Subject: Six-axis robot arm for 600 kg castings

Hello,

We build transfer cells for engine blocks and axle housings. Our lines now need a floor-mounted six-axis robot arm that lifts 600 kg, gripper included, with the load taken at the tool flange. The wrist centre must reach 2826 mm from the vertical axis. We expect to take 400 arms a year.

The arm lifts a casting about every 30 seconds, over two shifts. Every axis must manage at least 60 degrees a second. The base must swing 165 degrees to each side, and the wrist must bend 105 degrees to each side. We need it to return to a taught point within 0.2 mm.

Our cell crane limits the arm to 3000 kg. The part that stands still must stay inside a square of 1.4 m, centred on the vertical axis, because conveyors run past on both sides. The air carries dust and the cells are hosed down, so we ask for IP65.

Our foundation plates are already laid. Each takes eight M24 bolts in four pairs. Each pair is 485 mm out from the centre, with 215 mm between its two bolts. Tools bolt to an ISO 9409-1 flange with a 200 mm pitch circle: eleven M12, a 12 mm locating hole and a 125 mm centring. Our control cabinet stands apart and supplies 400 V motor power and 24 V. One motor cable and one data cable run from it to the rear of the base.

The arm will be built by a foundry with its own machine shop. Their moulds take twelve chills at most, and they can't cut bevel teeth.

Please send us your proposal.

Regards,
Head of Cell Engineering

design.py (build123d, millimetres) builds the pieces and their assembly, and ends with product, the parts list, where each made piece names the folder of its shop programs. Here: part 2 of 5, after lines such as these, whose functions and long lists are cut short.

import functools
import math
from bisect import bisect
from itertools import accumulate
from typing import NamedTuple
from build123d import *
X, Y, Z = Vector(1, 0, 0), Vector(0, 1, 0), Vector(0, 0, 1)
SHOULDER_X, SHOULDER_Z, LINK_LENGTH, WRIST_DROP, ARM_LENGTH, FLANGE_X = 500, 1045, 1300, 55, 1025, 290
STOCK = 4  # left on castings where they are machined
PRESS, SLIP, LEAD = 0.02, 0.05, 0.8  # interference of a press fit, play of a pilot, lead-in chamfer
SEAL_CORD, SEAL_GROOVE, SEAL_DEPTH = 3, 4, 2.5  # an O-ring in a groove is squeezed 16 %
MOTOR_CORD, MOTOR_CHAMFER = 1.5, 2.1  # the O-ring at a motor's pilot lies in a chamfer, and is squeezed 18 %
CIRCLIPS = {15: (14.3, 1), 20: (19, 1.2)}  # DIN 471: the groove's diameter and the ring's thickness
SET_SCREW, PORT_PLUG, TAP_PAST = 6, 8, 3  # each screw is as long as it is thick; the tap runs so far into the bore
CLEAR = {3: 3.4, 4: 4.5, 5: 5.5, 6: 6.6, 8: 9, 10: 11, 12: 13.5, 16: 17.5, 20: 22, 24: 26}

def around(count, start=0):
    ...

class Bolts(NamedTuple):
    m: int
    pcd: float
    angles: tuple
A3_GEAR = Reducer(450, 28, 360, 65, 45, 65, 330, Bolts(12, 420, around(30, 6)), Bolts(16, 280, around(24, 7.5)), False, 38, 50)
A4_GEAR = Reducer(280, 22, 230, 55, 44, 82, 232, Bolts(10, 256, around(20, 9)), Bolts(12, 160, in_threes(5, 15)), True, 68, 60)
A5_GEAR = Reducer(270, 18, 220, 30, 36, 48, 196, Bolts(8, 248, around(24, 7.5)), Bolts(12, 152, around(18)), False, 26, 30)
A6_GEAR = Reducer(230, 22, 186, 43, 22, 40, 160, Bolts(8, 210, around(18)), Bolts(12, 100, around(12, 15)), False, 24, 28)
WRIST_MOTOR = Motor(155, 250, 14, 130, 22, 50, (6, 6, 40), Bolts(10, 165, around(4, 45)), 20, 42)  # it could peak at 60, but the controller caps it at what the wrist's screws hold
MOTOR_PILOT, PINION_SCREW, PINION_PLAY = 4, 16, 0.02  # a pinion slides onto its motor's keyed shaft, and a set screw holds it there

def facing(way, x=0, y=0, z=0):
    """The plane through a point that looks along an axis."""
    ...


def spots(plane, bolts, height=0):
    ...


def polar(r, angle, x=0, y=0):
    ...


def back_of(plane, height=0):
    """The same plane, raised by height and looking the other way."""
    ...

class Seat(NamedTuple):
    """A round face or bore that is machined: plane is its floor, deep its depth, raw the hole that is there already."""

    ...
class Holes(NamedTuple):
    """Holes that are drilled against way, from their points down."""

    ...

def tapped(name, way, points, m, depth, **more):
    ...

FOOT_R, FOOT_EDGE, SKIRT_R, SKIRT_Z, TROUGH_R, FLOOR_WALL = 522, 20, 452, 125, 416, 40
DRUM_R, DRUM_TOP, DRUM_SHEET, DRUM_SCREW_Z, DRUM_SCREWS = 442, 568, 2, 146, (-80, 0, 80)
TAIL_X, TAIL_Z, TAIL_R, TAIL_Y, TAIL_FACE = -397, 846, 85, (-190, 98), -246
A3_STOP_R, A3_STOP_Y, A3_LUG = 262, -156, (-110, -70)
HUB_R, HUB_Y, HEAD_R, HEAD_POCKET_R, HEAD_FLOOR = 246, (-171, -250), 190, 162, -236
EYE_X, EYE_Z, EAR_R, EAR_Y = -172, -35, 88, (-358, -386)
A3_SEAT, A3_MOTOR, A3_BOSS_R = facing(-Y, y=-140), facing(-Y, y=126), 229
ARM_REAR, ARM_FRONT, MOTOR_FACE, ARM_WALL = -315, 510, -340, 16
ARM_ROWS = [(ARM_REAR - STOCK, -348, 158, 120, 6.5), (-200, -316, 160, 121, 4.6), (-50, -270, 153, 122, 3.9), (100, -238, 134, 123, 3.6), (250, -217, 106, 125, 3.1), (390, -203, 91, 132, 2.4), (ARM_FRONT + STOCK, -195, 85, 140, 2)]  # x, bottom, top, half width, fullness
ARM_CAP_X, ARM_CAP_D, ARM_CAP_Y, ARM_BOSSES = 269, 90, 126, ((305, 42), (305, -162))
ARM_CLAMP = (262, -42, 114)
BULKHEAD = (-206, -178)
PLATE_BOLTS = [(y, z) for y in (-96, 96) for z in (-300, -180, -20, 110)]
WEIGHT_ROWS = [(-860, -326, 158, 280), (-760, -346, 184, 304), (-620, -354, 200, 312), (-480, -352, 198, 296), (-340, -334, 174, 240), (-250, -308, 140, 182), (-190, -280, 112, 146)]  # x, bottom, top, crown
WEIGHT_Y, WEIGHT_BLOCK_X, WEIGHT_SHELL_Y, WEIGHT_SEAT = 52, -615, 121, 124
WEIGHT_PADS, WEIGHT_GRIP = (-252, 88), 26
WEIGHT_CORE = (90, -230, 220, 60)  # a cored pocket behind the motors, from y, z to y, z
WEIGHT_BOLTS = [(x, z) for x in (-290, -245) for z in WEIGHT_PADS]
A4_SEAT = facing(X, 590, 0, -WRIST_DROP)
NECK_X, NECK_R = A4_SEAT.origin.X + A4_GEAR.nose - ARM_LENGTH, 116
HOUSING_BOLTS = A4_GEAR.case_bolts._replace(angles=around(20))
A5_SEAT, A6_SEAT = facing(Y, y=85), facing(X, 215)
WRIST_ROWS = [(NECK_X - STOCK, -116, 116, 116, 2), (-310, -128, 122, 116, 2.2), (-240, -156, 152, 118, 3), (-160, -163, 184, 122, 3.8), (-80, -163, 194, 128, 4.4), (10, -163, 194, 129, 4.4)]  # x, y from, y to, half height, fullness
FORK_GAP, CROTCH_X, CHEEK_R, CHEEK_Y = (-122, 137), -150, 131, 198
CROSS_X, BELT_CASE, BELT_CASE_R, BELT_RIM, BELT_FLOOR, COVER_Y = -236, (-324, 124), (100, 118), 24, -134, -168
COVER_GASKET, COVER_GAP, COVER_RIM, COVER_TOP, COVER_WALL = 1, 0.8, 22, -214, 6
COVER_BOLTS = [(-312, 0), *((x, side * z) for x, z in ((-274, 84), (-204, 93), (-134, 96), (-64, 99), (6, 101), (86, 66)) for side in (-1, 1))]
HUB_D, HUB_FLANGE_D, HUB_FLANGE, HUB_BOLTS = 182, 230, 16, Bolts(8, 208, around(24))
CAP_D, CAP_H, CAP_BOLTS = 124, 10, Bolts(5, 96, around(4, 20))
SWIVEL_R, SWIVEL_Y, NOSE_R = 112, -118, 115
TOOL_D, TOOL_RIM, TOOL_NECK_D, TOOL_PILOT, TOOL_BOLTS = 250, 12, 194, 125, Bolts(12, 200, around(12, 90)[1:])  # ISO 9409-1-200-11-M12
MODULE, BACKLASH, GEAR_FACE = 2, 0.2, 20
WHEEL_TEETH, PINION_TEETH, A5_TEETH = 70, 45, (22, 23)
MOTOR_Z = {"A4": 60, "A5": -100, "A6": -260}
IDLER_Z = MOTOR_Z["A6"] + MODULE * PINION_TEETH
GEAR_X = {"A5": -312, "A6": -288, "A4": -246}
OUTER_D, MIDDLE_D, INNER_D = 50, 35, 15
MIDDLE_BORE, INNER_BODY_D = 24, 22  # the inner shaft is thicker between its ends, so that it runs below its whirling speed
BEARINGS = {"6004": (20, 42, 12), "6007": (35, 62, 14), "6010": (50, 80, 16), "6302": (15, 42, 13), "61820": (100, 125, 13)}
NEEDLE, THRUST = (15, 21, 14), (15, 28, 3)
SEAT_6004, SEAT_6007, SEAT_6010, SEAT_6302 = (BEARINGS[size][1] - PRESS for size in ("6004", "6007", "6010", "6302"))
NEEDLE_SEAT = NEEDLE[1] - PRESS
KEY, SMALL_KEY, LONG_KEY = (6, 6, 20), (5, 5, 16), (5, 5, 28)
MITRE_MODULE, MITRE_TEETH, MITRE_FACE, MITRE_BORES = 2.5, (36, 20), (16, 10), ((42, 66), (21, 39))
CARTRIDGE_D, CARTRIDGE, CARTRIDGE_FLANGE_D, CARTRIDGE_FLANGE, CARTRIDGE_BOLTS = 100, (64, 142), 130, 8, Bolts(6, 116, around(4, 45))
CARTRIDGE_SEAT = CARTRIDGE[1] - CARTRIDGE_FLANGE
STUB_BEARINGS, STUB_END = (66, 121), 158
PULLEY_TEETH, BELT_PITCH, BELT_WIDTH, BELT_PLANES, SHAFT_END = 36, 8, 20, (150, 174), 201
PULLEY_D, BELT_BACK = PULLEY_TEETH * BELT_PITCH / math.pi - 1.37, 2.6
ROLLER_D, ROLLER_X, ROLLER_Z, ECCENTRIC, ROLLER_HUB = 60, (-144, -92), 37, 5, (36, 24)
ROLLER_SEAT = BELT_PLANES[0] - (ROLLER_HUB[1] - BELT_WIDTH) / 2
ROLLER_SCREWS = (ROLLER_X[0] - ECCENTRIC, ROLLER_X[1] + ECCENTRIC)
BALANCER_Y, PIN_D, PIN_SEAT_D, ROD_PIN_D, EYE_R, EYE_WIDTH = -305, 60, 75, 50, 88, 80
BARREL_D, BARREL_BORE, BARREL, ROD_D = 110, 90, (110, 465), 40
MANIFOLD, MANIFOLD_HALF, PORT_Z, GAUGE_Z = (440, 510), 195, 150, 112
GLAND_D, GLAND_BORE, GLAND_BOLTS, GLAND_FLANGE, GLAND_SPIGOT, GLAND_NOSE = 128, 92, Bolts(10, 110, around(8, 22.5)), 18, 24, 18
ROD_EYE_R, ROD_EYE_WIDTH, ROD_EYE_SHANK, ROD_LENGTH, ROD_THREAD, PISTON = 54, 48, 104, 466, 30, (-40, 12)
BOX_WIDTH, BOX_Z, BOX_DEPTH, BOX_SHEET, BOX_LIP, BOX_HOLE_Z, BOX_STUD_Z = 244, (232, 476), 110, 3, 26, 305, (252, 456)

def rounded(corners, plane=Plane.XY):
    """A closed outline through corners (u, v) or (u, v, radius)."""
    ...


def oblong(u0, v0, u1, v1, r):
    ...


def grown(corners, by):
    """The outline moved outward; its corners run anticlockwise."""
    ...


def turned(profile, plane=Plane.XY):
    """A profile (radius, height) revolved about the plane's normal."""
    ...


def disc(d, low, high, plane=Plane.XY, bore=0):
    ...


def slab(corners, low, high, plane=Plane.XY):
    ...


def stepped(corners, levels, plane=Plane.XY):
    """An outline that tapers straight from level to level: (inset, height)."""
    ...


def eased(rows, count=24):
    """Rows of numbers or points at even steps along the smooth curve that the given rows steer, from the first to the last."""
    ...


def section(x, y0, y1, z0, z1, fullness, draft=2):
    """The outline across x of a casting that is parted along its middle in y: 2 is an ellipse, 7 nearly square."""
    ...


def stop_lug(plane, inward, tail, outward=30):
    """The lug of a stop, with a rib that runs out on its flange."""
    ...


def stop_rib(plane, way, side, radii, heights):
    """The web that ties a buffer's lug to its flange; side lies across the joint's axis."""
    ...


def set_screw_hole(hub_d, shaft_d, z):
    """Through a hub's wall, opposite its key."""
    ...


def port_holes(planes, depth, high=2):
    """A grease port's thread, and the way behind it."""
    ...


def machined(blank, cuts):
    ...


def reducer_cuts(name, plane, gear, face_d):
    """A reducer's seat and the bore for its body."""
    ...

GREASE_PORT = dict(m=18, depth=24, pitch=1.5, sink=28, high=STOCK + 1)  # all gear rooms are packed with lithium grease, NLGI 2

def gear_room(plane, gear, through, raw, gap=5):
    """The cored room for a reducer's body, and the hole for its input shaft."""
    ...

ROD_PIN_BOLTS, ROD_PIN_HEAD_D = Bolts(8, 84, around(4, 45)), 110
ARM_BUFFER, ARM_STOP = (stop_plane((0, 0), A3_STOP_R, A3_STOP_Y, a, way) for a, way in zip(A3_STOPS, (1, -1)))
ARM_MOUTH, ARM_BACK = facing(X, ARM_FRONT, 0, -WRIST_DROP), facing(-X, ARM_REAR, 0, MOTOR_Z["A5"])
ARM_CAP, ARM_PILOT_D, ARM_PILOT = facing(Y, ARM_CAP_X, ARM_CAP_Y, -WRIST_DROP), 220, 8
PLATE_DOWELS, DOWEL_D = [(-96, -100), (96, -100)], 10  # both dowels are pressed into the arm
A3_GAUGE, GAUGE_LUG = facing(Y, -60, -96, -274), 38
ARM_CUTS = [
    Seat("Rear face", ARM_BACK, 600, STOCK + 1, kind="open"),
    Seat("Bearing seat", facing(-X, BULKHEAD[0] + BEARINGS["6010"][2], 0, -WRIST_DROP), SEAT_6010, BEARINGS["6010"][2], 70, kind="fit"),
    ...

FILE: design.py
def arm_loft(wall=0, past=0):
    rows = [(x + past * ((k == len(ARM_ROWS) - 1) - (k == 0)), wall - half, half - wall, low + wall, high - wall, n) for k, (x, low, high, half, n) in enumerate(ARM_ROWS)]
    return Solid.make_loft([section(*row) for row in rows])


@functools.cache
def arm_body():
    side, seat = facing(-Y), -A3_SEAT.origin.Y
    with BuildPart() as arm:
        add(arm_loft())
        add(turned([(0, 10), (120, 10), (204, 72, 30), (A3_BOSS_R, 98, 16), (A3_BOSS_R - 1, seat + STOCK), (0, seat + STOCK)], side))
        for plane, way, outward in ((ARM_BUFFER, 1, 30), (ARM_STOP, -1, 10)):
            add([stop_lug(plane, 26, 60, outward), stop_rib(plane, way, side, (A3_BOSS_R - 20, A3_STOP_R + outward - 4), (100, seat - 3))])
        add(stepped([(-120, -180), (-80, -292, 18), (-36, -292, 18), (10, -205)], [(0, -A3_GAUGE.origin.Y), (1, GAUGE_LUG - A3_GAUGE.origin.Y)], side))
        add(stepped(oblong(-104, -104, 104, 104, 16), [(0, 70), (3, A3_MOTOR.origin.Y + STOCK)], facing(Y)))
        add(turned([(0, -30), (60, -30), (55, STOCK, 2), (0, STOCK)], ARM_CAP))
        add([turned([(0, -40), (23, -40), (19, STOCK, 3), (0, STOCK)], facing(Y, x, 120, z)) for x, z in ARM_BOSSES])
        add([stepped(oblong(-46, -24, 46, 24, 16), [(0, -40), (2, STOCK)], facing(Y, -268, WEIGHT_SEAT, z)) for z in WEIGHT_PADS])
        add(stepped(oblong(-62, -22, 62, 22, 10), [(0, -26), (1, 0)], facing(Z, *ARM_CLAMP)))
    return arm.part


def arm_room():
    """The room inside the arm: the gear case behind the bulkhead, and the tube for the wrist's shafts."""
    with BuildPart() as room:
        add(arm_loft(ARM_WALL, 2))
        add(slab(oblong(-150, -400, 150, 200, 1), BULKHEAD[0], BULKHEAD[1], facing(X)), mode=Mode.SUBTRACT)
        add([slab(oblong(side * 124 - 42, -400, side * 124 + 42, 200, 8), ARM_REAR - 10, BULKHEAD[0] - 14, facing(X)) for side in (-1, 1)], mode=Mode.SUBTRACT)
        add(turned([(ARM_PILOT_D / 2 - STOCK, 10), (ARM_PILOT_D / 2 - STOCK, -36, 6), (150, -80), (150, 10)], ARM_MOUTH), mode=Mode.SUBTRACT)
        add(turned([(0, 0), (A3_BOSS_R - 2, 0), (A3_BOSS_R - 2, -44), (188, -A3_GEAR.back - 20, 10), (0, -A3_GEAR.back - 20)], A3_SEAT), mode=Mode.SUBTRACT)
        add(disc(250, 0, 32, A3_MOTOR), mode=Mode.SUBTRACT)
        add(disc(70, -30, 30, facing(X, BULKHEAD[0] + 14, 0, -WRIST_DROP)))
    return room.part


def arm_casting():
    with BuildPart() as arm:
        add(arm_body())
        add(arm_room(), mode=Mode.SUBTRACT)
        add([gear_room(A3_SEAT, A3_GEAR, A3_GEAR.back + 30, 42), disc(90, -10, 40, A3_MOTOR), disc(ARM_CAP_D - 2 * STOCK, -40, 10, ARM_CAP)], mode=Mode.SUBTRACT)
    return arm.part


def make_arm():
    return machined(arm_casting(), ARM_CUTS)


WEIGHT_MIDDLE = (WEIGHT_BOLTS[0][1] + WEIGHT_BOLTS[1][1]) / 2
LIFTING_EYE = facing(Z, -700, 205, 130)
WEIGHT_CUTS = [
    *(Seat("Seat", facing(-Y, -268, WEIGHT_SEAT, z), 63, STOCK + 1, run=X * 36) for z in WEIGHT_PADS),
    Holes("Bolts", Y, [Vector(x, WEIGHT_SEAT + WEIGHT_GRIP - 12 * (x > -260), z) for x, z in WEIGHT_BOLTS], CLEAR[16], WEIGHT_GRIP + 1, sink=28, high=60),
    tapped("Lifting thread", Z, [LIFTING_EYE.origin], 20, 36)]


def weight_section(x, low, high, crown):
    middle, half, points = (low + high) / 2, (high - low) / 2, []
    for k in range(13):
        c, s = math.cos(math.pi * k / 12), math.sin(math.pi * k / 12)
        r = (abs(c) ** 3 + abs(s) ** 3) ** (-1 / 3)
        points.append(Vector(x, WEIGHT_Y + (crown - WEIGHT_Y) * r * s, middle + r * c * (half - 0.03 * (crown - WEIGHT_Y) * r * s)))
    return Wire([Edge.make_spline(points, [Vector(0, 1, -0.03), Vector(0, -1, -0.03)]), Edge.make_line(points[-1], points[0])])


@functools.cache
def weight_casting():
    side, middle = facing(-Y), WEIGHT_MIDDLE
    with BuildPart() as weight:
        add(Solid.make_loft([weight_section(*row) for row in WEIGHT_ROWS]))
        add(stepped([(-1000, -500), (-780, -500), (-868, middle, 900), (-780, 300), (-1000, 300)], [(0, -WEIGHT_Y + 1), (-14, -320)], side), mode=Mode.SUBTRACT)
        add(slab([(MOTOR_FACE - 10, 0), (-100, 0), (-100, WEIGHT_SEAT + 2), (MOTOR_FACE - 6, WEIGHT_SEAT + 2, 4)], -400, 200), mode=Mode.SUBTRACT)
        reach = WRIST_MOTOR.side / 2 + 6
        add(stepped(oblong(WEIGHT_BLOCK_X, MOTOR_Z["A6"] - reach, -300, MOTOR_Z["A4"] + reach, 16), [(12, -WEIGHT_SHELL_Y), (2, 14 - WEIGHT_SHELL_Y), (0, -20)], side), mode=Mode.SUBTRACT)
        add(slab(oblong(-462, -400, -300, MOTOR_Z["A6"], 10), -WEIGHT_SHELL_Y, 0, side), mode=Mode.SUBTRACT)
        add(slab(oblong(*WEIGHT_CORE, 44), -770, WEIGHT_BLOCK_X + 30, facing(X)), mode=Mode.SUBTRACT)
        add([stepped(oblong(-46, -22, 40, 22, 16), [(0, -10), (1, STOCK)], facing(-Y, -268, WEIGHT_SEAT, z)) for z in WEIGHT_PADS])
        window = [(-100, middle - 142), (-100, middle + 142), (-470, middle + 142, 70), (-545, middle, 150), (-470, middle - 142, 70)]
        add(stepped(window, [(-26, -320), (-4, -200), (0, -60)], side), mode=Mode.SUBTRACT)
        groove = [Wire.make_polygon([(x, crown - 7, middle), (x, crown + 8, middle - 12), (x, crown + 8, middle + 12)]) for x, _, _, crown in [(-900, 0, 0, 267), *WEIGHT_ROWS[1:4]]]
        add(Solid.make_loft(groove), mode=Mode.SUBTRACT)
        add(turned([(0, 0), (24, 0, 4), (27, 70), (0, 70)], LIFTING_EYE), mode=Mode.SUBTRACT)
    return weight.part


def make_counterweight():
    return machined(weight_casting(), WEIGHT_CUTS)


def cartridge_cuts(name, apex, face_d, deep, high=STOCK + 1):
    """The face, bore and tapped holes for a bearing cartridge on a shaft that runs out from apex."""
    seat, raw = apex.offset(CARTRIDGE_SEAT), CARTRIDGE_D - 2 * STOCK
    return [Seat(f"{name} face", seat, face_d, high, raw), Seat(f"{name} bore", seat.offset(-deep), CARTRIDGE_D + SLIP, deep, raw, kind="fit"),
            tapped(f"{name} screws", seat.z_dir, spots(seat, CARTRIDGE_BOLTS), 6, 10)]


APEXES = {"main": facing(-X, CROSS_X), "cross": facing(-Y, CROSS_X), "pivot": facing(-Y), "output": facing(X)}
NECK, CHEEK = facing(-X, NECK_X), facing(Y, y=CHEEK_Y)
NECK_PILOT_D = 136
BELT_OUTLINE = [(BELT_CASE[0], -BELT_CASE_R[0], 74), (BELT_CASE[1], -BELT_CASE_R[1], 112), (BELT_CASE[1], BELT_CASE_R[1], 112), (BELT_CASE[0], BELT_CASE_R[0], 74)]
WRIST_PLUG, WRIST_GAUGE = facing(Y, CROSS_X, 146), facing(Y, -142, 184)
WRIST_DRAINS = tapped("Drains", -Y, [Vector(x, BELT_FLOOR - 2, z) for x, z in (polar(77, a) for a in (90, 180, 270))], 8, 17)
WRIST_CUTS = [
    WRIST_DRAINS,
    Seat("Neck face", NECK, 2 * NECK_R + 20, -NECK_X + CROSS_X - CARTRIDGE_SEAT + 40, island=NECK_PILOT_D - SLIP),
    tapped("A4 output bolts", -X, spots(back_of(NECK), A4_GEAR.output_bolts), 12, 22),
    *cartridge_cuts("Main cartridge", APEXES["main"], NECK_PILOT_D + 4, 92),
    Seat("Cover face", facing(-Y, -100, COVER_Y), 500, STOCK + 1, kind="open"),
    *cartridge_cuts("Cross cartridge", APEXES["cross"], CARTRIDGE_FLANGE_D + 2, 74, 36), *cartridge_cuts("Pivot cartridge", APEXES["pivot"], CARTRIDGE_FLANGE_D + 4, 14),
    tapped("Cover screws", -Y, [Vector(x, COVER_Y, z) for x, z in COVER_BOLTS], 6, 16),
    tapped("Roller screws", -Y, [Vector(x, -ROLLER_SEAT, ROLLER_Z) for x in ROLLER_SCREWS], 8, 15, sink=32, high=STOCK + 1),
    Seat("Hub recess", CHEEK.offset(-HUB_FLANGE), HUB_FLANGE_D + 1, HUB_FLANGE + 2, HUB_D - 2 * STOCK),
    Seat("Hub bore", facing(Y, y=FORK_GAP[1] - 2), HUB_D + SLIP, CHEEK_Y - HUB_FLANGE - FORK_GAP[1] + 2, HUB_D - 2 * STOCK, kind="fit"),
    tapped("Hub screws", Y, spots(CHEEK, HUB_BOLTS, -HUB_FLANGE), 8, 18),
    tapped("Grease port", Y, [WRIST_PLUG.origin], **{**GREASE_PORT, "depth": 30, "high": 20}),
    tapped("Gauge cartridge", Y, [WRIST_GAUGE.origin], 12, 16, pitch=1, sink=22, high=12)]


@functools.cache
def wrist_body():
    side = facing(-Y)
    with BuildPart() as wrist:
        add(Solid.make_loft([section(x, y0, y1, -half, half, n) for x, y0, y1, half, n in WRIST_ROWS]))
        add(turned([(0, 110), (CHEEK_R + 2, 110), (CHEEK_R, CHEEK_Y, 12), (0, CHEEK_Y)], facing(Y)))
        add(stepped(BELT_OUTLINE, [(8, 96), (0, 112), (0, -COVER_Y + STOCK)], side))
        add(disc(NECK_PILOT_D + 2 * STOCK, 0, CARTRIDGE_SEAT + STOCK, APEXES["main"]))
        crotch = [(200, -200), (200, 200), (CROTCH_X - 100, 200), (CROTCH_X + 18, 0, 130), (CROTCH_X - 100, -200)]
        edge = [(30, 0), (15, 4), (4, 15), (0, 30)]
        add(stepped(crotch, [*((i * 0.2, -FORK_GAP[1] + h * 0.2) for i, h in edge), *((i * 0.3, -FORK_GAP[0] - h * 0.3) for i, h in edge[::-1])], side), mode=Mode.SUBTRACT)
        add(stepped(grown(BELT_OUTLINE, -BELT_RIM), [(5, -BELT_FLOOR + 2), (1, -BELT_FLOOR + 6), (0, -COVER_Y + 10)], side), mode=Mode.SUBTRACT)
        add([turned([(0, -16), (15.5, -16), (14, STOCK), (0, STOCK)], facing(-Y, x, -ROLLER_SEAT, ROLLER_Z)) for x in ROLLER_SCREWS])
    return wrist.part


def wrist_hollows():
    raw = CARTRIDGE_D / 2 - STOCK
    return [turned([(0, -122), (60, -122, 24), (68, 60, 8), (raw, 60), (raw, 150), (0, 150)], APEXES["cross"]), disc(2 * raw, 0, 150, APEXES["main"]),
            disc(2 * raw, 110, 150, APEXES["pivot"]), disc(HUB_D - 2 * STOCK, FORK_GAP[1] - 10, CHEEK_Y + 10, facing(Y))]


def wrist_casting():
    with BuildPart() as wrist:
        add(wrist_body())
        for hollow in wrist_hollows():
            add(hollow, mode=Mode.SUBTRACT)
    return wrist.part


def make_wrist_body():
    return machined(wrist_casting(), WRIST_CUTS)


COVER_SEAT = COVER_Y - COVER_GAP
COVER_CUTS = [
    Seat("Joint face", facing(Y, -100, COVER_SEAT), 500, 3, kind="open"),
    Holes("Screw holes", -Y, [Vector(x, COVER_SEAT - 8, z) for x, z in COVER_BOLTS], CLEAR[6], 9, sink=12, high=36)]


def cover_dome(wall=0):
    rim, top = (BELT_RIM if wall else 0), -COVER_TOP - wall
    levels = [(rim, -COVER_SEAT - 2 - bool(wall)), (rim + 0.6, -COVER_SEAT + COVER_RIM), (rim * 0.75 + 10, top - 3), (52, top)]
    return Solid.make_loft([rounded(grown(BELT_OUTLINE, -inset), facing(-Y, y=-y)) for inset, y in eased(levels, 14)])


def cover_casting():
    return cover_dome() - cover_dome(COVER_WALL)


def make_wrist_cover():
    return machined(cover_casting(), COVER_CUTS)


SWIVEL_BACK = facing(-Y, y=SWIVEL_Y)
SWIVEL_PLUG = facing(Y, 160, 110)
SWIVEL_CUTS = [
    Seat("A5 seat", A5_SEAT, A5_GEAR.flange_d + 8, NOSE_R - A5_SEAT.origin.Y + 2, A5_GEAR.body_d - 2 * STOCK), reducer_cuts("A5", A5_SEAT, A5_GEAR, 0)[1],
    tapped("A5 case bolts", Y, spots(A5_SEAT, A5_GEAR.case_bolts), 8, 16),
    Seat("Support face", SWIVEL_BACK, 152, STOCK + 1, 108),
    Seat("Support bearing", SWIVEL_BACK.offset(-BEARINGS["61820"][2]), BEARINGS["61820"][1] - PRESS, BEARINGS["61820"][2], 116, kind="fit"),
    *reducer_cuts("A6", A6_SEAT, A6_GEAR, 2 * NOSE_R + 8),
    tapped("A6 case bolts", X, spots(A6_SEAT, A6_GEAR.case_bolts), 8, 16),
    *cartridge_cuts("Output cartridge", APEXES["output"], CARTRIDGE_FLANGE_D + 4, 74),
    tapped("Grease port", Y, [SWIVEL_PLUG.origin], **{**GREASE_PORT, "depth": 14, "high": 12}), Holes("Grease way", Y, [SWIVEL_PLUG.origin], 10, 44)]


@functools.cache
def swivel_body():
    seat = A5_SEAT.origin.Y
    with BuildPart() as swivel:
        add(turned([(0, SWIVEL_Y - STOCK), (73, SWIVEL_Y - STOCK), (74, SWIVEL_Y + 12, 3), (SWIVEL_R + 2, SWIVEL_Y + 34, 40), (SWIVEL_R + 12, 0, 200), (SWIVEL_R + 14, 46, 20), (A5_GEAR.flange_d / 2 + 1, 60, 8), (A5_GEAR.flange_d / 2, seat + STOCK), (0, seat + STOCK)], facing(Y)))
        add(turned([(0, 20), (NOSE_R - 22, 20), (NOSE_R, 100, 150), (NOSE_R, A6_SEAT.origin.X + STOCK), (0, A6_SEAT.origin.X + STOCK)], facing(X)))
    return swivel.part


def swivel_hollows():
    raw, a5, a6 = CARTRIDGE_D / 2 - STOCK, A5_GEAR.body_d / 2 - STOCK, A6_GEAR.body_d / 2 - STOCK
    low, back = A5_SEAT.origin.Y - A5_GEAR.back - 4, A6_SEAT.origin.X - A6_GEAR.back - 3
    return [turned([(0, SWIVEL_Y - 12), (58, SWIVEL_Y - 12), (58, SWIVEL_Y + 26), (94, SWIVEL_Y + 50, 20), (100, low - 10), (a5, low), (a5, 130), (0, 130)], facing(Y)),
            turned([(0, 0), (raw, 0), (raw, CARTRIDGE_SEAT + STOCK), (70, CARTRIDGE_SEAT + STOCK, 2), (72, back), (a6, back), (a6, 232), (0, 232)], facing(X))]


def swivel_casting():
    with BuildPart() as swivel:
        add(swivel_body())
        for hollow in swivel_hollows():
            add(hollow, mode=Mode.SUBTRACT)
    return swivel.part


def make_swivel_housing():
    return machined(swivel_casting(), SWIVEL_CUTS)


# ---------------------------------------------------------------- Turned, hobbed and milled pieces


class Round(NamedTuple):
    """A turned piece along z: its outside and its bore as (radius, z), both with z rising."""

    outside: list
    inside: list = ()


def shoulders(*run, way=1):
    """A profile from z, diameter, z, diameter ... z, with a lead-in on each edge; way is -1 in a bore."""
    levels, radii, points = run[::2], [d / 2 for d in run[1::2]], []
    for k, r in enumerate(radii):
        opens = lambda j: not 0 <= j < len(radii) or way * (r - radii[j]) > LEAD + 0.1
        points += [(r - way * LEAD, levels[k]), (r, levels[k] + LEAD)] if opens(k - 1) else [(r, levels[k])]
        points += [(r, levels[k + 1] - LEAD), (r - way * LEAD, levels[k + 1])] if opens(k + 1) else [(r, levels[k + 1])]
    return points


def bore(*run):
    return shoulders(*run, way=-1)


def spun(shape):
    """The turned piece; a bore that starts or ends on the axis is blind."""
    low, high, inside = shape.outside[0][1], shape.outside[-1][1], list(shape.inside)
    closing = [(0, high)] * (not inside or inside[-1][1] < high) + inside[::-1] + [(0, low)] * (not inside or inside[0][1] > low)
    return turned(shape.outside + closing)


def turned_piece(shape):
    with BuildPart() as piece:
        add(spun(shape))
    return piece.part


def grooved(blank, grooves, inside=(), cuts=()):
    with BuildPart() as piece:
        add(machined(spun(blank), cuts))
        add([disc(300, low, high, bore=d) for d, low, high in grooves] + [disc(*groove) for groove in inside], mode=Mode.SUBTRACT)
    return piece.part


def clip_groove(d, z):
    """For a circlip that lies from z upward on a shaft."""
    return CIRCLIPS[d][0], z - 0.05, z + CIRCLIPS[d][1] + 0.05


def seal_groove(d, z):
    """For an O-ring, from z upward: in a shaft of diameter d, or in a bore if d is negative."""
    return abs(d - 2 * SEAL_DEPTH), z, z + SEAL_GROOVE


def key_outline(key, middle):
    return oblong(-key[0] / 2, middle - key[2] / 2, key[0] / 2, middle + key[2] / 2, key[0] / 2)


def key_depth(key):
    return {5: 3, 6: 3.5, 10: 5}[key[0]]  # DIN 6885


def key_seat(d, middle, key):
    return slab(key_outline(key, middle), d / 2 - key_depth(key), d, facing(X))


def keyway_top(d, key):
    return d / 2 + key[1] - key_depth(key) + 0.3


def keyway(d, low, high, key):
    return slab([(0, -key[0] / 2), (keyway_top(d, key), -key[0] / 2), (keyway_top(d, key), key[0] / 2), (0, key[0] / 2)], low, high)


def flank(teeth, module, backlash, count=6):
    """Points (radius, angle from the tooth's middle in degrees) up an involute flank, from the root or the base circle."""
    pitch, pressure = module * teeth / 2, math.radians(20)
    base, involute = pitch * math.cos(pressure), lambda a: math.tan(a) - a
    low, half = max(base, pitch - 1.25 * module), (math.pi * module - backlash) / (4 * pitch) + involute(pressure)
    radii = [low + (pitch + module + 0.1 - low) * (k / (count - 1)) ** 1.5 for k in range(count)]
    return [(r, math.degrees(half - involute(math.acos(min(base / r, 1))))) for r in radii]


def tooth_gaps(teeth, low, high):
    """The gaps of a spur gear that has a tooth on +x."""
    side, root, step = flank(teeth, MODULE, BACKLASH), MODULE * (teeth / 2 - 1.25), 360 / teeth
    right, left = [Vector(*polar(r, a), low) for r, a in side], [Vector(*polar(r, step - a), low) for r, a in side]
    floor = [right[0], *(Vector(*polar(root, a), low) for a in (side[0][1], step - side[0][1]) if side[0][0] > root + 0.01), left[0]]
    outline = Wire([Edge.make_spline(right), Edge.make_three_point_arc(right[-1], Vector(*polar(side[-1][0] + 0.5, step / 2), low), left[-1]), Edge.make_spline(left), *(Edge.make_line(a, b) for a, b in zip(floor, floor[1:]))])
    gap = Solid.extrude(Face(outline), Z * (high - low))
    return [gap.rotate(Axis.Z, a) for a in around(teeth)]


class Spur(NamedTuple):
    teeth: int
    face: tuple
    blank: Round
    seat: tuple = ()  # the keyed bore: diameter, from, to, key
    cuts: list = ()


def tip_d(teeth):
    return MODULE * (teeth + 2)


def pinion(name):
    """A pinion whose hub reaches from its motor's shaft to its wheel."""
    start = GEAR_X[name] - MOTOR_FACE - 1
    end = start + GEAR_FACE + 2
    return Spur(PINION_TEETH, (start, end), Round(shoulders(2, 42, start, tip_d(PINION_TEETH), end), bore(2, PINION_BORE, 50, 32, end)), (PINION_BORE, 2, 50, KEY), [set_screw_hole(42, WRIST_MOTOR.shaft_d, PINION_SCREW)])


IDLER_X = (GEAR_X["A6"] - 3, GEAR_X["A6"] + GEAR_FACE + 3)
A5_START, PINION_BORE = GEAR_X["A5"] - MOTOR_FACE, WRIST_MOTOR.shaft_d + PINION_PLAY
SPURS = {
    "A4 wheel": Spur(WHEEL_TEETH, (0, GEAR_FACE), Round(shoulders(0, tip_d(WHEEL_TEETH), GEAR_FACE, 66, 40), bore(0, SEAT_6007, 14, OUTER_D, 40)), (OUTER_D, 14, 40, KEY)),
    "A6 wheel": Spur(WHEEL_TEETH, (0, GEAR_FACE), Round(shoulders(0, tip_d(WHEEL_TEETH), GEAR_FACE, 49, 42), bore(0, SEAT_6302, 13, MIDDLE_D, 42)), (MIDDLE_D, 13, 42, KEY)),
    "A5 wheel": Spur(A5_TEETH[1], (0, GEAR_FACE), Round(shoulders(0, tip_d(A5_TEETH[1]), GEAR_FACE, 26, 24), bore(0, INNER_D - PRESS, 24)), (INNER_D, 0, 24, SMALL_KEY)),
    "A4 pinion": pinion("A4"), "A6 pinion": pinion("A6"),
    "A5 pinion": Spur(A5_TEETH[0], (A5_START, A5_START + GEAR_FACE), Round(shoulders(2, 36, A5_START, tip_d(A5_TEETH[0]), A5_START + GEAR_FACE), bore(2, PINION_BORE, A5_START + GEAR_FACE)), (PINION_BORE, 2, A5_START + GEAR_FACE, KEY),
                      [set_screw_hole(36, WRIST_MOTOR.shaft_d, PINION_SCREW)]),
    "Idler": Spur(PINION_TEETH, (0, 26), Round(shoulders(0, tip_d(PINION_TEETH), 26), bore(0, SEAT_6004, 12, 37, 14, SEAT_6004, 26)))}


def spur_gear(gear):
    with BuildPart() as wheel:
        add(machined(spun(gear.blank), gear.cuts))
        add(tooth_gaps(gear.teeth, gear.face[0] - 1, gear.face[1] + 1), mode=Mode.SUBTRACT)
        if gear.seat:
            add(keyway(*gear.seat), mode=Mode.SUBTRACT)
    return wheel.part


def make_a4_wheel():
    return spur_gear(SPURS["A4 wheel"])


def make_a5_wheel():
    return spur_gear(SPURS["A5 wheel"])


def make_a6_wheel():
    return spur_gear(SPURS["A6 wheel"])


def make_a4_pinion():
    return spur_gear(SPURS["A4 pinion"])


def make_a5_pinion():
    return spur_gear(SPURS["A5 pinion"])


def make_a6_pinion():
    return spur_gear(SPURS["A6 pinion"])


def make_idler():
    return spur_gear(SPURS["Idler"])


IDLER_D, IDLER_FLANGE, IDLER_BOLTS = BEARINGS["6004"][0], 8, Bolts(6, 42, around(3))
IDLER_PIN = Round(shoulders(ARM_REAR - 8, IDLER_D - SLIP, ARM_REAR, 58, ARM_REAR + IDLER_FLANGE, 26, IDLER_X[0], IDLER_D + PRESS / 2, IDLER_X[1] + 4))
IDLER_PIN_CUTS = [Holes("Screw holes", Z, spots(Plane.XY, IDLER_BOLTS, ARM_REAR + IDLER_FLANGE), CLEAR[6], IDLER_FLANGE + 1)]


def make_idler_pin():
    return grooved(IDLER_PIN, [clip_groove(IDLER_D, IDLER_X[1])], cuts=IDLER_PIN_CUTS)


class Shaft(NamedTuple):
    blank: Round
    d: float
    keys: tuple
    key: tuple
    clips: tuple = ()  # where its circlips lie
    sliding_key: tuple = ()  # a longer key in its second seat, where no press fit shares the torque

    def key_at(self, index):
        return self.sliding_key if index and self.sliding_key else self.key


MAIN_APEX = ARM_LENGTH + CROSS_X  # on the arm's x
A4_SUN = (ARM_FRONT + 17, A4_SEAT.origin.X - A4_GEAR.back + 14)

A5_SUN = (42, A5_SEAT.origin.Y - A5_GEAR.back + 9)
COUPLING, INNER_COUPLING = (STUB_BEARINGS[1] + BEARINGS["6007"][2], 238), (STUB_END + 0.5, STUB_END + 54.5)
INNER_JOINT = INNER_COUPLING[0] + 21
STUB_KEYS = (sum(MITRE_BORES[0]) / 2, STUB_END - 12)
SMALL_KEY_AT, PULLEY_KEY_AT = sum(MITRE_BORES[1]) / 2, BELT_PLANES[1] + BELT_WIDTH / 2
MIDDLE_END, INNER_END = MAIN_APEX - INNER_COUPLING[1] - 2, MAIN_APEX - INNER_JOINT - 1
# A small mitre gear lies between a circlip and a thrust bearing, an A5 pulley between a ball bearing and a circlip
MITRE_CLIP, PULLEY_CLIP, BEARING_AT = MITRE_BORES[1][0] - 1, PULLEY_KEY_AT + 13.7, STUB_END + 0.5
SHAFTS = {
    "Outer tube": Shaft(Round(shoulders(GEAR_X["A4"] + 15, OUTER_D + PRESS, BULKHEAD[0] + 16, 54, ARM_FRONT, OUTER_D + PRESS, A4_SUN[1]), bore(GEAR_X["A4"] + 15, 40, A4_SUN[1])), OUTER_D, (GEAR_X["A4"] + 28, sum(A4_SUN) / 2), KEY),
    "Middle tube": Shaft(Round(shoulders(GEAR_X["A6"] + 14, MIDDLE_D + PRESS, GEAR_X["A4"] + 14, 38, MAIN_APEX - COUPLING[1] - 1, MIDDLE_D - SLIP, MIDDLE_END), bore(GEAR_X["A6"] + 14, MIDDLE_BORE, MIDDLE_END)), MIDDLE_D, (GEAR_X["A6"] + 28, MIDDLE_END - 12), KEY),
    "Inner shaft": Shaft(Round(shoulders(GEAR_X["A5"] - 4, INNER_D, GEAR_X["A6"] + BEARINGS["6302"][2], INNER_BODY_D, MIDDLE_END, INNER_D, INNER_END)), INNER_D, (GEAR_X["A5"] + 12, INNER_END - 2 - LONG_KEY[2] / 2), SMALL_KEY, (GEAR_X["A5"] - 1,), LONG_KEY),
    "Input shaft": Shaft(Round(shoulders(MITRE_CLIP - 2.5, INNER_D, INNER_JOINT - 1)), INNER_D, (SMALL_KEY_AT, INNER_JOINT - 11), SMALL_KEY, (MITRE_CLIP,)),
    "Cross shaft": Shaft(Round(shoulders(MITRE_CLIP - 2.5, INNER_D, SHAFT_END)), INNER_D, (SMALL_KEY_AT, PULLEY_KEY_AT), SMALL_KEY, (MITRE_CLIP, PULLEY_CLIP)),
    "Pivot shaft": Shaft(Round(shoulders(-A5_SUN[1], INNER_D, SHAFT_END)), INNER_D, (-sum(A5_SUN) / 2, PULLEY_KEY_AT), SMALL_KEY, (BEARING_AT - 1, PULLEY_CLIP)),
    "Stub shaft": Shaft(Round(shoulders(MITRE_BORES[0][0], MIDDLE_D + PRESS, STUB_BEARINGS[0] + 14, 42, STUB_BEARINGS[1], MIDDLE_D + PRESS, STUB_END), bore(MITRE_BORES[0][0], NEEDLE_SEAT, MITRE_BORES[0][0] + NEEDLE[2] + 1, 18, STUB_END - NEEDLE[2] - 1, NEEDLE_SEAT, STUB_END)), MIDDLE_D, STUB_KEYS, KEY)}


def keyed_shaft(shaft):
    with BuildPart() as piece:
        add(grooved(shaft.blank, [clip_groove(shaft.d, z) for z in shaft.clips]))
        add([key_seat(shaft.d, middle, shaft.key_at(k)) for k, middle in enumerate(shaft.keys)], mode=Mode.SUBTRACT)
    return piece.part


def make_outer_tube():
    return keyed_shaft(SHAFTS["Outer tube"])


def make_middle_tube():
    return keyed_shaft(SHAFTS["Middle tube"])


def make_inner_shaft():
    return keyed_shaft(SHAFTS["Inner shaft"])


def make_input_shaft():
    return keyed_shaft(SHAFTS["Input shaft"])


def make_cross_shaft():
    return keyed_shaft(SHAFTS["Cross shaft"])


def make_pivot_shaft():
    return keyed_shaft(SHAFTS["Pivot shaft"])


def make_stub_shaft():
    return keyed_shaft(SHAFTS["Stub shaft"])


# The wrist plugs onto the arm's shafts: each coupling is pressed onto the wrist's shaft, and the arm's slides into it
HUB_SCREW, PULLEY_SCREW = (set_screw_hole(d, MIDDLE_D, STUB_END - 5) for d in (49, PULLEY_D))
COUPLINGS = {
    "Coupling": (Round(shoulders(COUPLING[0], 49, COUPLING[1]), bore(COUPLING[0], MIDDLE_D, COUPLING[1])), (MIDDLE_D, *COUPLING, KEY), [HUB_SCREW]),
    "Inner coupling": (Round(shoulders(INNER_COUPLING[0], 26, INNER_COUPLING[1]), bore(INNER_COUPLING[0], INNER_D - PRESS, INNER_JOINT - 1)[:2] + [((INNER_D - PRESS) / 2, INNER_JOINT - 1), ((INNER_D + SLIP) / 2, INNER_JOINT + 1)] + bore(0, INNER_D + SLIP, INNER_COUPLING[1])[2:]), (INNER_D, *INNER_COUPLING, SMALL_KEY),
                       [set_screw_hole(26, INNER_D, INNER_COUPLING[0] + 10)])}


def keyed_sleeve(blank, seat, cuts):
    with BuildPart() as sleeve:
        add(machined(spun(blank), cuts))
        add(keyway(*seat), mode=Mode.SUBTRACT)
    return sleeve.part


def make_coupling():
    return keyed_sleeve(*COUPLINGS["Coupling"])


def make_inner_coupling():
    return keyed_sleeve(*COUPLINGS["Inner coupling"])


CARTRIDGE_BLANK = Round(shoulders(CARTRIDGE[0], CARTRIDGE_D, CARTRIDGE_SEAT, CARTRIDGE_FLANGE_D, CARTRIDGE[1]), bore(CARTRIDGE[0], SEAT_6007, STUB_BEARINGS[0] + 14, 56, STUB_BEARINGS[1], SEAT_6007, CARTRIDGE[1]))
CARTRIDGE_GROOVE = seal_groove(CARTRIDGE_D, CARTRIDGE_SEAT - 8)
CARTRIDGE_CUTS = [Holes("Screw holes", Z, spots(Plane.XY, CARTRIDGE_BOLTS, CARTRIDGE[1]), CLEAR[6], CARTRIDGE_FLANGE + 1)]


def make_cartridge():
    return grooved(CARTRIDGE_BLANK, [CARTRIDGE_GROOVE], cuts=CARTRIDGE_CUTS)


# HTD 8M pulleys, each with one flange
GROOVE_D, GROOVE_DEPTH, PULLEY_FLANGE_D = 5.2, 3.4, 96
PULLEY_FACES = [(plane - 1, plane + BELT_WIDTH + 1) for plane in BELT_PLANES]
PULLEYS = {
    "A6 pulley": Spur(PULLEY_TEETH, PULLEY_FACES[0], Round(shoulders(COUPLING[0], 49, PULLEY_FACES[0][0] - 2.5, PULLEY_FLANGE_D, PULLEY_FACES[0][0], PULLEY_D, PULLEY_FACES[0][1]), bore(COUPLING[0], MIDDLE_D, BEARING_AT, SEAT_6302, PULLEY_FACES[0][1])), (MIDDLE_D, COUPLING[0], BEARING_AT, KEY), [PULLEY_SCREW]),
    "A5 pulley": Spur(PULLEY_TEETH, (-11, 11), Round(shoulders(-12.5, 23, -11, PULLEY_D, 11, PULLEY_FLANGE_D, 13.5), bore(-12.5, INNER_D - PRESS, 13.5)), (INNER_D, -12.5, 13.5, SMALL_KEY),
                      [Holes("Lightening holes", Z, spots(Plane.XY, Bolts(0, 52, around(5, 36)), 13.5), 18, 26)])}


def pulley(wheel):
    root = PULLEY_D / 2 - GROOVE_DEPTH
    groove = slab([(root, -GROOVE_D / 2, GROOVE_D / 2), (root + 9, -GROOVE_D / 2), (root + 9, GROOVE_D / 2), (root, GROOVE_D / 2, GROOVE_D / 2)], *wheel.face)
    with BuildPart() as piece:
        add(machined(spun(wheel.blank), wheel.cuts))
        add([groove.rotate(Axis.Z, a) for a in around(wheel.teeth)], mode=Mode.SUBTRACT)
        add(keyway(*wheel.seat), mode=Mode.SUBTRACT)
    return piece.part


def make_a5_pulley():
    return pulley(PULLEYS["A5 pulley"])


def make_a6_pulley():
    return pulley(PULLEYS["A6 pulley"])


HOUSING_LENGTH = A4_SEAT.origin.X - ARM_FRONT
END_FLOAT = 0.5  # behind the outer tube's front bearing: the aluminium arm grows more than the steel tube when it is warm
HOUSING_BLANK = Round(shoulders(-ARM_PILOT, ARM_PILOT_D - SLIP, 0, A4_GEAR.flange_d, HOUSING_LENGTH), bore(-ARM_PILOT, 72, -END_FLOAT, SEAT_6010, HOUSING_LENGTH - A4_GEAR.back - 8, A4_GEAR.body_d + SLIP, HOUSING_LENGTH))
A4_PORTS = [Plane((*polar(A4_GEAR.flange_d / 2, a), HOUSING_LENGTH - A4_GEAR.back - 4), z_dir=(*polar(1, a), 0)) for a in around(2, 99)]
HOUSING_CUTS = [Holes("Screw holes", Z, spots(Plane.XY, HOUSING_BOLTS, HOUSING_LENGTH - 11), CLEAR[10], HOUSING_LENGTH - 10, sink=18, high=12),
                tapped("Reducer screws", Z, spots(Plane.XY, A4_GEAR.case_bolts, HOUSING_LENGTH), 10, 26), *port_holes(A4_PORTS, 28)]


def make_wrist_housing():
    return machined(spun(HOUSING_BLANK), HOUSING_CUTS)


A5_OUTPUT = A5_SEAT.origin.Y + A5_GEAR.nose
HUB_BLANK = Round(shoulders(A5_OUTPUT, HUB_D - SLIP, CHEEK_Y - HUB_FLANGE, HUB_FLANGE_D, CHEEK_Y), bore(A5_OUTPUT, 76, CHEEK_Y))
HUB_CUTS = [Holes("Output bolts", Z, spots(Plane.XY, A5_GEAR.output_bolts, CHEEK_Y - 13), CLEAR[12], CHEEK_Y - A5_OUTPUT - 12, sink=20, high=14),
            Holes("Cheek screws", Z, spots(Plane.XY, HUB_BOLTS, CHEEK_Y - 9), CLEAR[8], HUB_FLANGE - 8, sink=15, high=10),
            tapped("Cap screws", Z, spots(Plane.XY, CAP_BOLTS, CHEEK_Y), 5, 10)]
CAP_BLANK = Round(shoulders(-4, 76 - SLIP, 0, CAP_D, CAP_H)[:-2] + [(CAP_D / 2, CAP_H - 3), (CAP_D / 2 - 3, CAP_H)])
CAP_CUTS = [Holes("Screw holes", Z, spots(Plane.XY, CAP_BOLTS, CAP_H - 5.5), CLEAR[5], 5.5, sink=10, high=6.5)]


def make_a5_hub():
    return machined(spun(HUB_BLANK), HUB_CUTS)


def make_a5_cap():
    return machined(spun(CAP_BLANK), CAP_CUTS)


A6_OUTPUT = A6_SEAT.origin.X + A6_GEAR.nose
TOOL_SKIRT, TOOL_FLOOR = A6_SEAT.origin.X + A6_GEAR.flange + 2, FLANGE_X - 21
TOOL_BLANK = Round(shoulders(TOOL_SKIRT, TOOL_NECK_D, A6_OUTPUT + 4)[:3] + [(TOOL_D / 2, FLANGE_X - TOOL_RIM)] + shoulders(0, TOOL_D, FLANGE_X)[2:],
                   bore(TOOL_SKIRT, A6_GEAR.output_d + SLIP, A6_OUTPUT, 60, TOOL_FLOOR, TOOL_PILOT, FLANGE_X))
TOOL_CUTS = [Holes("Output bolts", Z, spots(Plane.XY, A6_GEAR.output_bolts, TOOL_FLOOR), CLEAR[12], 15),
             tapped("Tool screws", Z, spots(Plane.XY, TOOL_BOLTS, FLANGE_X), 12, 15),
             Holes("Locating hole", Z, [Vector(0, TOOL_BOLTS.pcd / 2, FLANGE_X)], 12, 14, reamed=True)]


def make_tool_flange():
    return machined(spun(TOOL_BLANK), TOOL_CUTS)


# The motor plate lies in the arm's coordinates; it closes the gear case, metal on metal with anaerobic flange sealant
PLATE_OUTLINE = oblong(-119, -346, 119, 154, 62)
WRIST_MOTORS = {name: facing(X, MOTOR_FACE, 0, z) for name, z in MOTOR_Z.items()}
PLATE_PORTS = [facing(-X, MOTOR_FACE + 1, -96, z) for z in (45, -240)]
DOWEL_DEPTH, DOWEL_FLOAT = 16, 2  # a hole locates the plate on one dowel, and a slot that points at it clocks the plate on the other
PLATE_CUTS = [
    *(Seat(f"{name} opening", back_of(plane, ARM_REAR - MOTOR_FACE + 0.5), 60 if name == "A5" else 100, ARM_REAR - MOTOR_FACE + 0.5) for name, plane in WRIST_MOTORS.items()),
    *(Seat(f"{name} pilot", back_of(plane, MOTOR_PILOT + 1), WRIST_MOTOR.pilot_d + SLIP, MOTOR_PILOT + 1, 60 if name == "A5" else 100, kind="fit", lead=MOTOR_CHAMFER) for name, plane in WRIST_MOTORS.items()),
    tapped("Motor screws", -X, [p for plane in WRIST_MOTORS.values() for p in spots(plane, WRIST_MOTOR.bolts)], 10, 18),
    Holes("Plate screws", -X, [Vector(MOTOR_FACE + 13, y, z) for y, z in PLATE_BOLTS], CLEAR[12], 13, sink=20, high=14),
    Holes("Dowel hole", X, [Vector(ARM_REAR, *PLATE_DOWELS[0])], DOWEL_D, DOWEL_DEPTH, reamed=True),
    Seat("Dowel slot", facing(X, ARM_REAR - DOWEL_DEPTH, *PLATE_DOWELS[1]), DOWEL_D + SLIP, DOWEL_DEPTH + 0.5, kind="fit", run=Y * DOWEL_FLOAT, lead=0),
    Holes("Idler pin seat", X, [Vector(ARM_REAR, 0, IDLER_Z)], IDLER_D, 10, reamed=True),
    tapped("Idler pin screws", X, spots(facing(X, ARM_REAR, 0, IDLER_Z), IDLER_BOLTS), 6, 14),
    Seat("Room for the inner shaft", facing(X, ARM_REAR - 5, 0, -WRIST_DROP), 26, 5.5),
    tapped("Grease ports", -X, [port.origin for port in PLATE_PORTS], 18, 25, pitch=1.5, sink=28, high=2),
    *(Seat("Grease way", facing(X, ARM_REAR - 8, -80, port.origin.Z), 24, 8.5, run=Y * 10) for port in PLATE_PORTS)]


def make_motor_plate():
    return machined(slab(PLATE_OUTLINE, MOTOR_FACE, ARM_REAR, facing(X)), PLATE_CUTS)


# Counterbalance: turned pieces along their own z, milled ones in the counterbalance's coordinates
EYE_BEARING, ROD_BEARING = (PIN_D, 110, 28), (ROD_PIN_D, 75, 35)
EYE_SEALS = ((85, 100, 9), (75, 110, 12))  # on the column's side and on the cap's
EYE_NECK = 72  # the flat by which the rear eye is welded to the barrel's end
EYE_BLANK = Round(shoulders(-EYE_WIDTH / 2, 2 * EYE_R, EYE_WIDTH / 2), bore(-EYE_WIDTH / 2, EYE_SEALS[0][1], -EYE_BEARING[2] / 2, EYE_BEARING[1] - PRESS, EYE_WIDTH / 2))
EYE_GROOVE = (112.8, EYE_BEARING[2] / 2, EYE_BEARING[2] / 2 + 1.1)  # for a light retaining ring
EYE_CUTS = [Seat("Flat", facing(X, EYE_NECK), 150, EYE_R - EYE_NECK + 1, kind="open"),
            tapped("Grease point", Y, [Vector(0, EYE_R - 2)], 10, 12, pitch=1, sink=18, high=3), Holes("Grease way", Y, [Vector(0, EYE_R - 2)], 4, 32)]
ROD_EYE_OUTLINE = [(-ROD_EYE_SHANK, -26), (-62, -26, 20), (-36, -ROD_EYE_R, 30), (ROD_EYE_R, -ROD_EYE_R, ROD_EYE_R), (ROD_EYE_R, ROD_EYE_R, ROD_EYE_R), (-36, ROD_EYE_R, 30), (-62, 26, 20), (-ROD_EYE_SHANK, 26)]
ROD_EYE_CUTS = [Seat("Shoulder bore", facing(-Y, y=ROD_EYE_WIDTH / 2 + 0.5), 68, ROD_EYE_WIDTH + 0.5), Seat("Bearing seat", facing(-Y, y=ROD_BEARING[2] / 2), ROD_BEARING[1] - PRESS, (ROD_EYE_WIDTH + ROD_BEARING[2]) / 2, 68, kind="fit"),
                tapped("Rod thread", -X, [Vector(-ROD_EYE_SHANK, 0, 0)], ROD_THREAD, 46, pitch=2), tapped("Set screw", -Y, [Vector(20 - ROD_EYE_SHANK, -ROD_EYE_WIDTH / 2, 0)], SET_SCREW, (ROD_EYE_WIDTH - ROD_THREAD) / 2 + TAP_PAST)]


def make_rear_eye():
    return grooved(EYE_BLANK, [], [EYE_GROOVE], EYE_CUTS)


def make_rod_eye():
    return machined(slab(ROD_EYE_OUTLINE, -ROD_EYE_WIDTH / 2, ROD_EYE_WIDTH / 2, facing(-Y)), ROD_EYE_CUTS)


SLIDE_SEAL, GUIDE_RING = (5.5, 4.2), (1.5, 9.7)  # depth and width of their grooves
GALLERY_X, GLAND_X = BARREL[1] + 11, MANIFOLD[1]
WELD_DEPTH, WELD_BEVELS = 8, (8, 2.2)  # a V of 60 degrees between the barrel and its end, whose spigot backs the root; the weld fills it
WELD_ROOT = (BARREL_D / 2 - WELD_DEPTH, BARREL[0])
BARREL_BLANK = Round([WELD_ROOT, (BARREL_D / 2, BARREL[0] + WELD_BEVELS[0]), *shoulders(BARREL[0], BARREL_D, BARREL[1])[2:]], bore(BARREL[0], BARREL_BORE, BARREL[1]))
BARREL_END_STEPS = shoulders(EYE_NECK, BARREL_D, BARREL[0], BARREL_BORE - 0.1, BARREL[0] + 10)
BARREL_END_BLANK = Round([*BARREL_END_STEPS[:2], (BARREL_D / 2, BARREL[0] - WELD_BEVELS[1]), WELD_ROOT, *BARREL_END_STEPS[4:]])
BREATHER = facing(-Y, 0, -BARREL_D / 2, BARREL[0] - 16)  # the dry room behind the piston breathes downward
BARREL_END_CUTS = [Holes("Vent", Z, [Vector(0, 0, BARREL[0] + 10)], 8, 30), tapped("Breather", -Y, [BREATHER.origin], 10, 12, pitch=1), Holes("Vent outlet", -Y, [BREATHER.origin], 6, BARREL_D / 2)]
ROD_ENDS, ROD_RELIEF = 40, 5
ROD_BLANK = Round(shoulders(-ROD_ENDS, ROD_THREAD, 0, ROD_D, ROD_LENGTH, ROD_THREAD, ROD_LENGTH + ROD_ENDS))
ROD_GROOVES = [(ROD_THREAD - 3, -ROD_RELIEF, 0), (ROD_THREAD - 3, ROD_LENGTH, ROD_LENGTH + ROD_RELIEF)]
PISTON_BLANK = Round(shoulders(PISTON[0], BARREL_BORE - 0.3, PISTON[1]), bore(PISTON[0], ROD_THREAD, 0, ROD_D + SLIP, PISTON[1]))
PISTON_GROOVES, SOCKET_GROOVE = [(BARREL_BORE - 2 * deep, z, z + wide) for (deep, wide), z in ((SLIDE_SEAL, -32), (GUIDE_RING, -14))], seal_groove(-ROD_D, 4)
PISTON_CUTS = [Holes("Spanner holes", -Z, spots(Plane.XY, Bolts(0, 56, around(2)), PISTON[0]), 8, 10)]
GLAND_BLANK = Round(shoulders(-GLAND_SPIGOT, GLAND_BORE - SLIP, 0, GLAND_D, GLAND_FLANGE, 66, GLAND_FLANGE + GLAND_NOSE), bore(-GLAND_SPIGOT, ROD_D + 0.3, GLAND_FLANGE + GLAND_NOSE))
GLAND_GROOVE, GLAND_GROOVES = seal_groove(GLAND_BORE, -16), [(ROD_D + 2 * deep, z, z + wide) for (deep, wide), z in ((SLIDE_SEAL, 12), (GUIDE_RING, -14))]
BELLOWS_AT = GLAND_FLANGE + 11
GLAND_CUTS = [Holes("Screw holes", Z, spots(Plane.XY, GLAND_BOLTS, GLAND_FLANGE), CLEAR[10], GLAND_FLANGE + 1)]
MANIFOLD_OUTLINE = [(-36, -MANIFOLD_HALF, 8), (36, -MANIFOLD_HALF, 8), (36, -84, 12), (66, -54, 12), (66, 54, 12), (36, 84, 12), (36, MANIFOLD_HALF, 8), (-36, MANIFOLD_HALF, 8), (-36, 84, 12), (-66, 54, 12), (-66, -54, 12), (-36, -84, 12)]
VALVE_PORTS = [facing(Z, GALLERY_X, 0, MANIFOLD_HALF), facing(-Z, GALLERY_X, 0, -MANIFOLD_HALF), facing(-Y, GALLERY_X, -36, -PORT_Z + 20)]
GAUGE_PORT, ACCUMULATOR_PORTS = facing(-Y, GALLERY_X, -36, GAUGE_Z), [facing(-X, MANIFOLD[0], 0, side * PORT_Z) for side in (1, -1)]
MANIFOLD_CUTS = [
    Seat("Bore", facing(X, BARREL[1] - 1), GLAND_BORE, GLAND_X - BARREL[1] + 1, kind="fit"), Seat("Barrel socket", facing(-X, BARREL[1]), BARREL_D + 0.1, BARREL[1] - MANIFOLD[0], kind="fit"),
    tapped("Gland screws", X, spots(facing(X, GLAND_X), GLAND_BOLTS), 10, 22),
    tapped("Accumulator ports", -X, [port.origin for port in ACCUMULATOR_PORTS], 22, 20, pitch=1.5), Holes("Accumulator ways", -X, [port.origin for port in ACCUMULATOR_PORTS], 10, GALLERY_X - MANIFOLD[0]),
    *(tapped("Port", port.z_dir, [port.origin], 18, 16, pitch=1.5) for port in [*VALVE_PORTS, GAUGE_PORT]),
    *(Holes("Gallery", port.z_dir, [port.origin], 14, MANIFOLD_HALF - 36) for port in VALVE_PORTS[:2]), Holes("Side ways", -Y, [VALVE_PORTS[2].origin, GAUGE_PORT.origin], 6, 36)]


def make_barrel():
    return turned_piece(BARREL_BLANK)


def make_barrel_end():
    return machined(spun(BARREL_END_BLANK), BARREL_END_CUTS)


def make_piston_rod():
    return grooved(ROD_BLANK, ROD_GROOVES)


def make_piston():
    return grooved(PISTON_BLANK, PISTON_GROOVES, [SOCKET_GROOVE], PISTON_CUTS)


def make_gland():
    return grooved(GLAND_BLANK, [GLAND_GROOVE], GLAND_GROOVES, GLAND_CUTS)


def make_manifold():
    return machined(slab(MANIFOLD_OUTLINE, *MANIFOLD, facing(X)), MANIFOLD_CUTS)


EYE_AT = TAIL_FACE - BALANCER_Y  # the rear eye's middle, from the tail's face
JOURNAL = (EYE_AT - EYE_BEARING[2] / 2, EYE_AT + EYE_BEARING[2] / 2)
TAIL_PIN_BLANK = Round(shoulders(-84, PIN_SEAT_D + 3 * PRESS, 0, EYE_SEALS[0][0], JOURNAL[0] - 4, 72, JOURNAL[0], PIN_D + PRESS, JOURNAL[1] - 1))
TAIL_PIN_CUTS = [tapped("Cap screw", Z, [Vector(0, 0, JOURNAL[1] - 1)], 16, 28)]
PIN_CAP_BLANK = Round(shoulders(JOURNAL[1], EYE_SEALS[1][0], EYE_AT + EYE_WIDTH / 2 + 1, 128, EYE_AT + EYE_WIDTH / 2 + 12), bore(JOURNAL[1], CLEAR[16], EYE_AT + EYE_WIDTH / 2 - 2, 28, EYE_AT + EYE_WIDTH / 2 + 12))
ROD_EYE_AT, HUB_AT = EAR_Y[1] - BALANCER_Y, EAR_Y[1] - HUB_Y[1] + STOCK  # from the ear's face
ROD_PIN_BLANK = Round(shoulders(HUB_AT - 26, ROD_PIN_D - 0.03, ROD_EYE_AT + ROD_BEARING[2] / 2, ROD_PIN_D + 12 - SLIP, 0, ROD_PIN_HEAD_D, 14))
ROD_PIN_CUTS = [Holes("Screw holes", Z, spots(Plane.XY, ROD_PIN_BOLTS, 6), CLEAR[8], 7, sink=15, high=9)]
SPACER_BLANK = Round(shoulders(HUB_AT, 60, ROD_EYE_AT - ROD_BEARING[2] / 2), bore(HUB_AT, ROD_PIN_D + 0.1, ROD_EYE_AT - ROD_BEARING[2] / 2))


def make_tail_pin():
    return machined(spun(TAIL_PIN_BLANK), TAIL_PIN_CUTS)


def make_pin_cap():
    return turned_piece(PIN_CAP_BLANK)


def make_rod_pin():
    return machined(spun(ROD_PIN_BLANK), ROD_PIN_CUTS)


def make_pin_spacer():
    return turned_piece(SPACER_BLANK)


# ---------------------------------------------------------------- Sheet

DRUM_HALF = 89.9  # degrees to each side
DRUM_HOLES = [(a, DRUM_SCREW_Z, 7) for a in DRUM_SCREWS]
REAR_DRUM_HOLES = [*DRUM_HOLES, (0, BOX_HOLE_Z, 82), *((0, z, 7) for z in BOX_STUD_Z)]


def drum_half(holes):
    with BuildPart() as half:
        with BuildSketch(Plane.XZ.rotated((0, 0, -DRUM_HALF))):
            with Locations((DRUM_R - DRUM_SHEET, SKIRT_Z)):
                Rectangle(DRUM_SHEET, DRUM_TOP - SKIRT_Z, align=Align.MIN)
        revolve(axis=Axis.Z, revolution_arc=2 * DRUM_HALF)
        add([disc(d, DRUM_R - 10, DRUM_R + 5, Plane((0, 0, z), z_dir=(*polar(1, a), 0))) for a, z, d in holes], mode=Mode.SUBTRACT)
    return half.part


def make_front_drum():
    return drum_half(DRUM_HOLES)


def make_rear_drum():
    return drum_half(REAR_DRUM_HOLES)
